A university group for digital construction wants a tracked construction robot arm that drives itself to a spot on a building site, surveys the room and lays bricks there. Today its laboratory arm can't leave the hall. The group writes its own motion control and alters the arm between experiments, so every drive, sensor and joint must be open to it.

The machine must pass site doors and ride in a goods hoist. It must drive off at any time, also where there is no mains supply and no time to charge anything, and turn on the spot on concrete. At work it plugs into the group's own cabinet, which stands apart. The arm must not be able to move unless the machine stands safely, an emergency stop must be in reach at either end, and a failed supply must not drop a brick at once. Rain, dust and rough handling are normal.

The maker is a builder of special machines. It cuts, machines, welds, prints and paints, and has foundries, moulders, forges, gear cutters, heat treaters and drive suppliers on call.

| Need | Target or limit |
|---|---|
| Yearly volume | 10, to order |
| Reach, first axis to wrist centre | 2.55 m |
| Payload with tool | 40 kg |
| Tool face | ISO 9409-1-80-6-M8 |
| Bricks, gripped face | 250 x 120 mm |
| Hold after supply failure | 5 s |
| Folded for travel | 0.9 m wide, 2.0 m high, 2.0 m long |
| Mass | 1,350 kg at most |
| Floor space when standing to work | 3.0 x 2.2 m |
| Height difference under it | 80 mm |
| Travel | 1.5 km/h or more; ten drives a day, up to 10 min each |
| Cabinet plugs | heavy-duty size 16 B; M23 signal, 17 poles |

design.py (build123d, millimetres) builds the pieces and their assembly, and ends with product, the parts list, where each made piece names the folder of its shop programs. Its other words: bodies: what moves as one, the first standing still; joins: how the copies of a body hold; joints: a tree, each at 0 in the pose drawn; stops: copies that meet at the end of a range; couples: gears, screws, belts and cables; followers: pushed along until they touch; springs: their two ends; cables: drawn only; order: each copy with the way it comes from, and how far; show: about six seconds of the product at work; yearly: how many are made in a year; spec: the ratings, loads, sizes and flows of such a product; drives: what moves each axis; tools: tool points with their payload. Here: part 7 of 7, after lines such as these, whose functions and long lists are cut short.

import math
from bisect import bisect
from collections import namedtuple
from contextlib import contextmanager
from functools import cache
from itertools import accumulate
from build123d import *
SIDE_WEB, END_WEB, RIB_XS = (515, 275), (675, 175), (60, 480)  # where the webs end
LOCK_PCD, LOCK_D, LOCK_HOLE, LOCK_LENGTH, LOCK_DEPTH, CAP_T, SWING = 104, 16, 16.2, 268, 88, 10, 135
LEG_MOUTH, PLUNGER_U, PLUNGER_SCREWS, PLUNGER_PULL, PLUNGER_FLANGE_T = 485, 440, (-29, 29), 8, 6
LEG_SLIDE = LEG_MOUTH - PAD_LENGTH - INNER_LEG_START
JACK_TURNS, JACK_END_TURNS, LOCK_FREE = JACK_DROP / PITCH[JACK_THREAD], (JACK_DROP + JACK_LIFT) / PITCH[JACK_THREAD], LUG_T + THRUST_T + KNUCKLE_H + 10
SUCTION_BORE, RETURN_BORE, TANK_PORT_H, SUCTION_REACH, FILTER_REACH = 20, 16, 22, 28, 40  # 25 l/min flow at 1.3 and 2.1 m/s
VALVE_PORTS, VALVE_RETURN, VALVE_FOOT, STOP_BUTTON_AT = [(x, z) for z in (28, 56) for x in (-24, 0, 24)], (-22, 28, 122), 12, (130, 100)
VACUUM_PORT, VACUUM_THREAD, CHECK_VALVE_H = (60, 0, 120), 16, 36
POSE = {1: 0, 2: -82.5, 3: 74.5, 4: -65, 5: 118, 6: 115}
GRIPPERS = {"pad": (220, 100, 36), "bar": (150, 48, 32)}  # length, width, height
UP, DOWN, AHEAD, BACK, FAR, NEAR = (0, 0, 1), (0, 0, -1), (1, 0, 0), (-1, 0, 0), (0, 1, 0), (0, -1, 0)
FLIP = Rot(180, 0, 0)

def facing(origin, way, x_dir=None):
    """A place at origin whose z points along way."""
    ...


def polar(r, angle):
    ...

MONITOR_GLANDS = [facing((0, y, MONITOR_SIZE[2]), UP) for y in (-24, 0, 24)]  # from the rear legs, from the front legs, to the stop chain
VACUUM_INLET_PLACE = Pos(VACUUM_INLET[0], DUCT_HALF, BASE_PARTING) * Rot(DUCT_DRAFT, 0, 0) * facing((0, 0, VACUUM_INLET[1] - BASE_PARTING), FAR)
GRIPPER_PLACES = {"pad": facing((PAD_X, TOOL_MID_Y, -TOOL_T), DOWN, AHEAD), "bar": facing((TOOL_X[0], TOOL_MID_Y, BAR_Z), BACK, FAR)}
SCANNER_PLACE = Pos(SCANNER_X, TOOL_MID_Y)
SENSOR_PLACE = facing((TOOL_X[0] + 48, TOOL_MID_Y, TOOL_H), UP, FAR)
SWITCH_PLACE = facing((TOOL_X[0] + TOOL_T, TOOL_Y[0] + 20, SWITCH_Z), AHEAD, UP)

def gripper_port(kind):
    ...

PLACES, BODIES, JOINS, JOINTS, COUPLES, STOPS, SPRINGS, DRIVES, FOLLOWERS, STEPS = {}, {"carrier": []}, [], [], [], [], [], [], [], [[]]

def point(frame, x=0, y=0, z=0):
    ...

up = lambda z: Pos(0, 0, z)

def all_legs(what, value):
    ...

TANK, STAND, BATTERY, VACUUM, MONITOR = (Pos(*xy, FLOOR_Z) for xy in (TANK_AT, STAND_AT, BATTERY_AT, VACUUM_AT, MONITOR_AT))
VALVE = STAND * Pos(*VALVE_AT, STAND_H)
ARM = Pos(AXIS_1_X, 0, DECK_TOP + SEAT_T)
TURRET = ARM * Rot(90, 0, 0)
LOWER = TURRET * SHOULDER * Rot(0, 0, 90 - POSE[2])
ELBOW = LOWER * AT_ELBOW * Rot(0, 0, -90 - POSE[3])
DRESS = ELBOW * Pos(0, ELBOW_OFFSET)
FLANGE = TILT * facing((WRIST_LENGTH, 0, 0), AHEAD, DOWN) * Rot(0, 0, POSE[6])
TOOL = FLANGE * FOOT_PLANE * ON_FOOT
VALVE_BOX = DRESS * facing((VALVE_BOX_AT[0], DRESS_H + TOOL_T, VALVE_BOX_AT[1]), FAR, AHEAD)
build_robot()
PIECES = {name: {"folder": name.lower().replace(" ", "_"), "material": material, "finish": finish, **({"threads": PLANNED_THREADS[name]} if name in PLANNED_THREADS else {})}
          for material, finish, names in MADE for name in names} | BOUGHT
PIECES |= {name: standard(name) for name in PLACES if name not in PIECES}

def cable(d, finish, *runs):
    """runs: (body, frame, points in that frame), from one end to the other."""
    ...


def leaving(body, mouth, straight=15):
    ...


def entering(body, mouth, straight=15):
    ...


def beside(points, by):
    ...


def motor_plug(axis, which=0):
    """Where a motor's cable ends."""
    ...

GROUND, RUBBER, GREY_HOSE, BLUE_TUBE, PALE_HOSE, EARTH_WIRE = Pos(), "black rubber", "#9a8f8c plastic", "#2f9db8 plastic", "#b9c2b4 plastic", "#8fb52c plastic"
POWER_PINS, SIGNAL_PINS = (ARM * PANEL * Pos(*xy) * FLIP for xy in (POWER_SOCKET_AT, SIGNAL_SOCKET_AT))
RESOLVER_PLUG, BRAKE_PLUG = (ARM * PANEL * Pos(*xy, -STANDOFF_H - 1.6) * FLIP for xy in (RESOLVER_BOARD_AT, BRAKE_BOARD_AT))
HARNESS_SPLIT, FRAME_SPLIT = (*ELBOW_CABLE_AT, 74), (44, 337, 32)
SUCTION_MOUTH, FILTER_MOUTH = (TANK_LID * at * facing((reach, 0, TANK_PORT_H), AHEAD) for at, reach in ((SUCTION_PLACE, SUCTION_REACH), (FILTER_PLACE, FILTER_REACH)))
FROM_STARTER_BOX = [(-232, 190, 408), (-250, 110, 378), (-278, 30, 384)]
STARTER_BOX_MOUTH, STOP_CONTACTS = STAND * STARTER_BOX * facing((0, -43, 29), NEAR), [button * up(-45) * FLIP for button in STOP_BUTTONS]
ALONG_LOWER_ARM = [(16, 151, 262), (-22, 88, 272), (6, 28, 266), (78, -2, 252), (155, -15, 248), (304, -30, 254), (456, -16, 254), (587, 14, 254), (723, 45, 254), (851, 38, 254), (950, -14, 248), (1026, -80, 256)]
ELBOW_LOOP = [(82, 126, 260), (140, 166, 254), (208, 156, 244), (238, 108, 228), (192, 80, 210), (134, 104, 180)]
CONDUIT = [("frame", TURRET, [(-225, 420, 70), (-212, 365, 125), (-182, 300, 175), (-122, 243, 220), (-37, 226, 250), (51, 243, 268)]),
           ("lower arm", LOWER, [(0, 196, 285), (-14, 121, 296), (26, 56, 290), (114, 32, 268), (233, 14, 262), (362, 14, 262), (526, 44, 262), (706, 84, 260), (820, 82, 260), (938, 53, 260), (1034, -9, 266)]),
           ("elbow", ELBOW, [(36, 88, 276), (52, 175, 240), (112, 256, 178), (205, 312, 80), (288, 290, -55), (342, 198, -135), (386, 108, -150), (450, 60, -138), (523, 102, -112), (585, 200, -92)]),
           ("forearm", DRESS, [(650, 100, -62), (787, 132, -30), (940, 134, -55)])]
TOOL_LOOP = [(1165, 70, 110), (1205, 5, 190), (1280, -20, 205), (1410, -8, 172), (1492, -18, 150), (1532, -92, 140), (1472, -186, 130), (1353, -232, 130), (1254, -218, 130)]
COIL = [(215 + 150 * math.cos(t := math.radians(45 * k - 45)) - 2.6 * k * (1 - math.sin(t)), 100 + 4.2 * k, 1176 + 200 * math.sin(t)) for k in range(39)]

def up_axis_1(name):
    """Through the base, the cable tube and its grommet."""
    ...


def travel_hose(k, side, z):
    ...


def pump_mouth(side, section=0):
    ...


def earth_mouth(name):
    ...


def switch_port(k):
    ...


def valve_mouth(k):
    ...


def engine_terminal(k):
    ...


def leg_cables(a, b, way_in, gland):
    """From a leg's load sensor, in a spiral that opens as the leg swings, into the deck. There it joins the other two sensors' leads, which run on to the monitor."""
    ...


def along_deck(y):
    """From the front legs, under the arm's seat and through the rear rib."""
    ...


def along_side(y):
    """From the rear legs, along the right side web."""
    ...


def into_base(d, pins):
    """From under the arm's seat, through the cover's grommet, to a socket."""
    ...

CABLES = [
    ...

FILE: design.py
    cable(6, RUBBER, ("elbow", ELBOW, [HARNESS_SPLIT, (100, 130, 66), (20, 162, 54), (-88, 172, 42), (-112, 196, 39)]), entering("elbow", motor_plug(6), 8)),
    cable(5, RUBBER, leaving("carrier", POWER_PINS * Pos(14, 6), 10), ("carrier", ARM, [(-238, -72, 90), (-234, -58, 138)]), entering("carrier", BRAKE_PLUG, 10)),
    cable(6, RUBBER, leaving("carrier", BRAKE_PLUG * Pos(8, 0), 10), ("carrier", ARM, [(-235, -46, 136), (-235, -40, 92)]), entering("carrier", POWER_PINS * Pos(-23, 8), 10)),  # the brakes' cores join the motors' leads behind the socket
    cable(5, RUBBER, leaving("carrier", SIGNAL_PINS, 10), ("carrier", ARM, [(-240, 14, 80)]), entering("carrier", RESOLVER_PLUG * Pos(-50, 0), 10)),
    cable(7, RUBBER, leaving("carrier", SIGNAL_PINS), *up_axis_1("tool"), ("frame", TURRET, [(-19, 322, -19), (-20, 328, -55), (-60, 340, -105), (-190, 390, -100), (-245, 455, -20), (-236, 452, 42), CONDUIT[0][2][0]])),
    cable(26, GREY_HOSE, *CONDUIT, entering("forearm", VALVE_BOX * facing((-76, -25, 30), BACK), 40)),
    cable(6, RUBBER, leaving("forearm", VALVE_BOX * Pos(0, -20, 94)), ("forearm", DRESS, [(1162, 222, -60), (1160, 176, 26), *beside(TOOL_LOOP[:4], (0, 7, -3))]), ("flange", DRESS, beside(TOOL_LOOP[4:], (0, 0, -8))),
          ("flange", TOOL, [(-60, -108, -22), (-95, -104, 14)]), entering("flange", TOOL * SCANNER_PLACE * facing((106, -40, 20), AHEAD))),
    cable(5, RUBBER, leaving("flange", TOOL * SCANNER_PLACE * facing((106, -15, 20), AHEAD)), ("flange", TOOL, [(-118, 10, 20), (-160, 60, 22), (-330, 62, 30), (-385, -20, 55)]), entering("flange", TOOL * SWITCH_PLACE * facing((-21.5, 0, 14), BACK))),
    cable(5, RUBBER, leaving("flange", TOOL * SCANNER_PLACE * facing((106, -15, 20), AHEAD)), ("flange", TOOL, [(-118, 10, 26), (-160, 60, 28), (-330, 62, 36), (-385, -10, 70), (-395, -90, 185), (-384, -126, 235)]), entering("flange", TOOL * SENSOR_PLACE * facing((-72, 0, 15), BACK))),
    cable(7, "red rubber", ("carrier", BATTERY, [(-70, 28, 136), (-74, 28, 150), (-92, 26, 152)]), ("carrier", GROUND, [(-300, -138, 494), (-330, -170, 478), (-355, -166, 467)]), entering("carrier", engine_terminal(0), 10)),
    cable(7, RUBBER, ("carrier", BATTERY, [(70, 28, 136), (67, 24, 150), (52, 8, 152), (10, -28, 140), (-100, -36, 134)]), ("carrier", GROUND, [(-380, -180, 450)]), entering("carrier", engine_terminal(1))),
    cable(7, RUBBER, leaving("carrier", STARTER_BOX_MOUTH), ("carrier", GROUND, [*FROM_STARTER_BOX, (-296, -100, 388), (-335, -172, 420)]), entering("carrier", engine_terminal(0))),
    cable(6, RUBBER, leaving("carrier", STARTER_BOX_MOUTH), ("carrier", GROUND, [*beside(FROM_STARTER_BOX, (7, 0, 0)), (-292, -110, 380), (-345, -178, 392), (-440, -180, 420)]), entering("carrier", engine_terminal(3))),
    cable(6, RUBBER, leaving("carrier", STARTER_BOX_MOUTH), ("carrier", GROUND, [(-236, 190, 412), (-256, 112, 386), (-320, 62, 364), (-480, 52, 364), (-560, 105, 395)]), entering("carrier", STOP_CONTACTS[0])),
    cable(6, RUBBER, leaving("carrier", STOP_CONTACTS[0]), ("carrier", GROUND, [(-590, 90, 385), (-600, -40, 366), (-590, -165, 380), (-490, -178, 440)]), entering("carrier", engine_terminal(2))),
    cable(9, RUBBER, leaving("carrier", STOP_CONTACTS[0]), ("carrier", GROUND, [(-560, 115, 400), (-500, 40, 366), (-460, 32, 364), (-150, 5, 364), (-20, 8, 372), (28, 70, 405), (38, 128, 418), (RIB_XS[0], 150, 422), (100, 150, 422), (RIB_XS[1], 150, 422)]),
          entering("carrier", STOP_CONTACTS[1])),
    cable(9, RUBBER, leaving("carrier", STOP_CONTACTS[1]), ("carrier", GROUND, [(RIB_XS[1], 138, 430), (300, 70, 430), (215, 10, 455)]), *into_base(9, SIGNAL_PINS)),
    cable(8, RUBBER, leaving("carrier", VACUUM * facing((-30, -25, 114), NEAR)), ("carrier", GROUND, [(-410, 124, 430), (-330, 108, 385), (-260, 25, 366), (-110, -15, 368), (10, -5, 405), (RIB_XS[0], 0, 422), (160, -10, 436)]), *into_base(8, POWER_PINS)),
    cable(5, EARTH_WIRE, leaving(*earth_mouth("base"), 10), ("carrier", ARM, [(-145, 30, 84), (-210, -30, 62)]), entering("carrier", POWER_PINS * Pos(-38, 8))),
    cable(5, EARTH_WIRE, leaving(*earth_mouth("deck"), 10), ("carrier", GROUND, [(22, -45, 385), (RIB_XS[0], -14, 414), (160, -22, 430)]), *into_base(5, POWER_PINS * Pos(30, 0))),
    cable(5, EARTH_WIRE, leaving("carrier", POWER_PINS * Pos(-38, -8)), *up_axis_1("earth"), ("frame", TURRET, [(2, 340, 24), (14, 366, 4), (50, 358, -46), (85, 372, -62), (122, 402, -36)]), entering(*earth_mouth("frame"), 12)),
    cable(5, EARTH_WIRE, leaving(*earth_mouth("lower arm"), 10), ("lower arm", LOWER, [(535, 20, 246), ALONG_LOWER_ARM[7]])),
    cable(5, EARTH_WIRE, ("elbow", ELBOW, [HARNESS_SPLIT, (112, 134, 56), (128, 154, 24)]), entering(*earth_mouth("elbow"), 10)),
    *leg_cables(1, -1, [(516, -156, 388), (RIB_XS[1], -158, 408), *along_deck(-158)], 1),
    *leg_cables(1, 1, [(532, 110, 368), (526, 0, 368), (524, -90, 380), (510, -132, 402), (RIB_XS[1], -146, 410), *along_deck(-148)], 1),
    *leg_cables(-1, -1, [(-520, -170, 362), (-480, -212, 362), *along_side(-236)], 0),
    *leg_cables(-1, 1, [(-556, 116, 362), (-625, 40, 362), (-632, -60, 362), (-585, -140, 374), (-510, -226, 372), *along_side(-246)], 0),
    cable(7, RUBBER, leaving("carrier", MONITOR * MONITOR_GLANDS[2] * up(10), 10), ("carrier", GROUND, [(-6, -119, 442), (28, -128, 446), (RIB_XS[0], -136, 440), (130, -130, 440), (330, -128, 440), (430, -60, 440), (RIB_XS[1], 0, 436), (540, 80, 446)]),
          entering("carrier", STOP_CONTACTS[1])),
]
# Vacuum comes through the non-return valve, the base and axis 1 to the coiled hose, and through the blue tube to the valve box, whose two valves feed the grippers.
# If the supply fails, the valves stay as they are, and the coil's 2 l keep a brick up for some seconds while the vacuum switch stops the arm. Tees and reducers are left out
HOSES = [
    cable(20, PALE_HOSE, leaving("carrier", VACUUM * Pos(VACUUM_PORT) * up(CHECK_VALVE_H), 20), ("carrier", GROUND, [(-338, 190, 590), (-290, 180, 690), (-219, 180, 782)])),
    cable(20, RUBBER, ("carrier", GROUND, [(-219, 180, 782), (-170, 186, 818), (-90, 204, 842), (-10, 232, 832), (45, 256, 770), (55, 262, 680), (55, 236, 626)]), entering("carrier", ARM * VACUUM_INLET_PLACE * up(30), 12)),
    cable(12, BLUE_TUBE, leaving("carrier", ARM * VACUUM_INLET_PLACE * up(-24) * FLIP, 15), ("carrier", ARM, [(-232, 60, 70), (-195, 20, 62)]), *up_axis_1("vacuum"), ("frame", TURRET, [(-2, 328, -8), (10, 352, -40), (0, 366, -85)]), ("frame", GROUND, [(290, 118, 935), COIL[0]])),
    cable(30, PALE_HOSE, ("frame", GROUND, COIL)),
    cable(8, BLUE_TUBE, ("frame", GROUND, [COIL[-1], (-25, 240, 985), (0, 130, 915), (20, 0, 885)]), ("frame", TURRET, [(-240, 362, 95)]), *((body, frame, beside(points[1:] if body == "frame" else points, by)) for (body, frame, points), by in zip(CONDUIT, [(-6, -14, 10), (0, 15, 10), (-12, 4, 13), (0, 12, 14)])),
          entering("forearm", VALVE_BOX * facing((-76, 20, 62), BACK), 30)),
    cable(8, BLUE_TUBE, leaving("forearm", VALVE_BOX * facing((-10, -62, 22), NEAR), 40), ("forearm", DRESS, TOOL_LOOP[:4]), ("flange", DRESS, TOOL_LOOP[4:]), entering("flange", TOOL * GRIPPER_PLACES["pad"] * gripper_port("pad") * up(8), 40)),
    cable(8, BLUE_TUBE, leaving("forearm", VALVE_BOX * facing((-35, -62, 22), NEAR), 40), ("forearm", DRESS, beside(TOOL_LOOP[:4], (-3, 0, 9))), ("flange", DRESS, beside(TOOL_LOOP[4:], (0, 0, 9))),
          ("flange", TOOL, [(-90, 45, -30), (-180, 62, -22), (-360, 85, 5), (-440, 110, 46)]), entering("flange", TOOL * GRIPPER_PLACES["bar"] * gripper_port("bar") * up(8), 30)),
    cable(4, BLUE_TUBE, leaving("flange", switch_port(0), 10), ("flange", TOOL, [(-368, -92, 82), (-345, -112, 20), (-200, -112, -20), (-105, -88, -35), (-92, -50, -35)])),
    cable(4, BLUE_TUBE, leaving("flange", switch_port(1), 10), ("flange", TOOL, [(-368, -62, 116), (-362, 10, 85), (-360, 76, 45), (-360, 85, 5)])),
    cable(28, RUBBER, leaving("carrier", SUCTION_MOUTH, 8), ("carrier", GROUND, [(-132, 4, 688)]), entering("carrier", pump_mouth(1), 72)),
    cable(12, RUBBER, leaving("carrier", pump_mouth(-1)), ("carrier", GROUND, [(-152, 5, 392), (-180, 45, 410), (-192, 68, 540), (-202, 92, 626)]), entering("carrier", valve_mouth(4))),
    cable(12, RUBBER, leaving("carrier", pump_mouth(-1, 1)), ("carrier", GROUND, [(-104, -4, 392), (-146, 28, 398), (-163, 46, 460), (-166, 66, 545), (-177, 94, 626)]), entering("carrier", valve_mouth(5))),
    cable(22, RUBBER, leaving("carrier", VALVE * facing(VALVE_RETURN, AHEAD) * up(22)), entering("carrier", FILTER_MOUTH)),
    *(travel_hose(k, side, z) for k, side, z in ((0, -1, -22), (3, -1, 22), (1, 1, -22), (2, 1, 22))),
]
# Cable ties, drawn tight round both cables, the conduit and the vacuum tube.
CABLE_TIES = [(100, -7, 251, -8, 25), (178, -18, 251, -4, 21), (315, -30, 254, 0, 10), (460, -15, 254, 10, 10), (700, 42, 254, 8, 9), (911, 11, 252, -24, 12), (0, 34, 268, -50, 36)]  # on the black cable: x, y, z, and the bundle's slant and roll
TIE_LOOP = [(x, y, 0) for x, y in ((-9, 0), (-6, -7), (2, -10), (44, -14), (57, -8), (65, 5), (59, 13), (44, 14), (2, 9), (-6, 7), (-9, 1))]
TIES = [cable(2.5, "white plastic", ("lower arm", LOWER * Pos(x, y, z) * Rot(0, 0, slant) * facing((0, 0, 0), AHEAD, FAR) * Rot(0, 0, roll), TIE_LOOP)) for x, y, z, slant, roll in CABLE_TIES]
# Smaller ties, each round two lines: their middle, the way they run, and the way from one to the other.
PAIR_TIES = [("frame", TURRET, (20, 231, 264), (5, 1, 1), (0, -1, 1), 19, 15), ("lower arm", LOWER, (-16, 145, 296), (-1, -10, 1), UP, 18, 15),
             ("lower arm", LOWER, (998, 24, 265), (8, -6, 1), (3, 5, 5), 19, 15), ("elbow", ELBOW, ELBOW_LOOP[0], (1, 2, 0), UP, 17, 10)]  # and half their length and width
TIES += [cable(2.5, "white plastic", (body, frame * facing(at, along, Vector(across).project_to_plane(Plane(at, z_dir=along))), [(a * polar(1, t)[0], b * polar(1, t)[1], 0) for t in range(0, 361, 45)]))
         for body, frame, at, along, across, a, b in PAIR_TIES]

product = {
    "name": "Tracked building robot",
    "yearly": 10,  # built to order
    "pieces": PIECES,
    "bodies": BODIES,
    "joins": JOINS,
    "joints": JOINTS,
    "stops": STOPS,
    "couples": COUPLES,
    "followers": FOLLOWERS,
    "springs": SPRINGS,
    "drives": DRIVES,
    "tools": [{"on": "Tool flange-1", "at": point(FLANGE), "payload_kg": 40}],
    "cables": CABLES + HOSES + TIES,
    "order": STEPS[0],
    "show": [{"move": {"right track": 360, "left track": 360}, "seconds": 0.8},
             {"move": all_legs("lock", LOCK_FREE), "seconds": 0.3},
             {"move": {**all_legs("swing", SWING), **all_legs("plunger", PLUNGER_PULL)}, "seconds": 0.7},
             {"move": {**all_legs("lock", 0), **all_legs("slide", LEG_SLIDE)}, "seconds": 0.4},
             {"move": {**all_legs("plunger", 0), **all_legs("jack", JACK_TURNS * 360)}, "seconds": 0.6},
             {"move": {"axis 2": 70, "axis 3": -40}, "seconds": 1.2},
             {"move": {"axis 1": 40, "axis 2": 120, "axis 3": -55, "axis 4": 65, "axis 5": -POSE[5]}, "seconds": 1.3},
             {"move": {"axis 1": -40, "axis 2": 100, "axis 3": -70, "axis 6": -180}, "seconds": 1.3}],
    "spec": {"grams": 1100000,
             "flows": [{"of": "air", "bar": 0.8, "in": point(TOOL * at, z=GRIPPERS[kind][2] - 1), "out": point(TOOL * at * gripper_port(kind), z=16), "bore": 6} for kind, at in GRIPPER_PLACES.items()]
             + [{"of": "oil", "bar": 0.5, "in": point(FILTER_MOUTH, z=-2), "out": point(SUCTION_MOUTH, z=-2), "bore": RETURN_BORE}]},
}
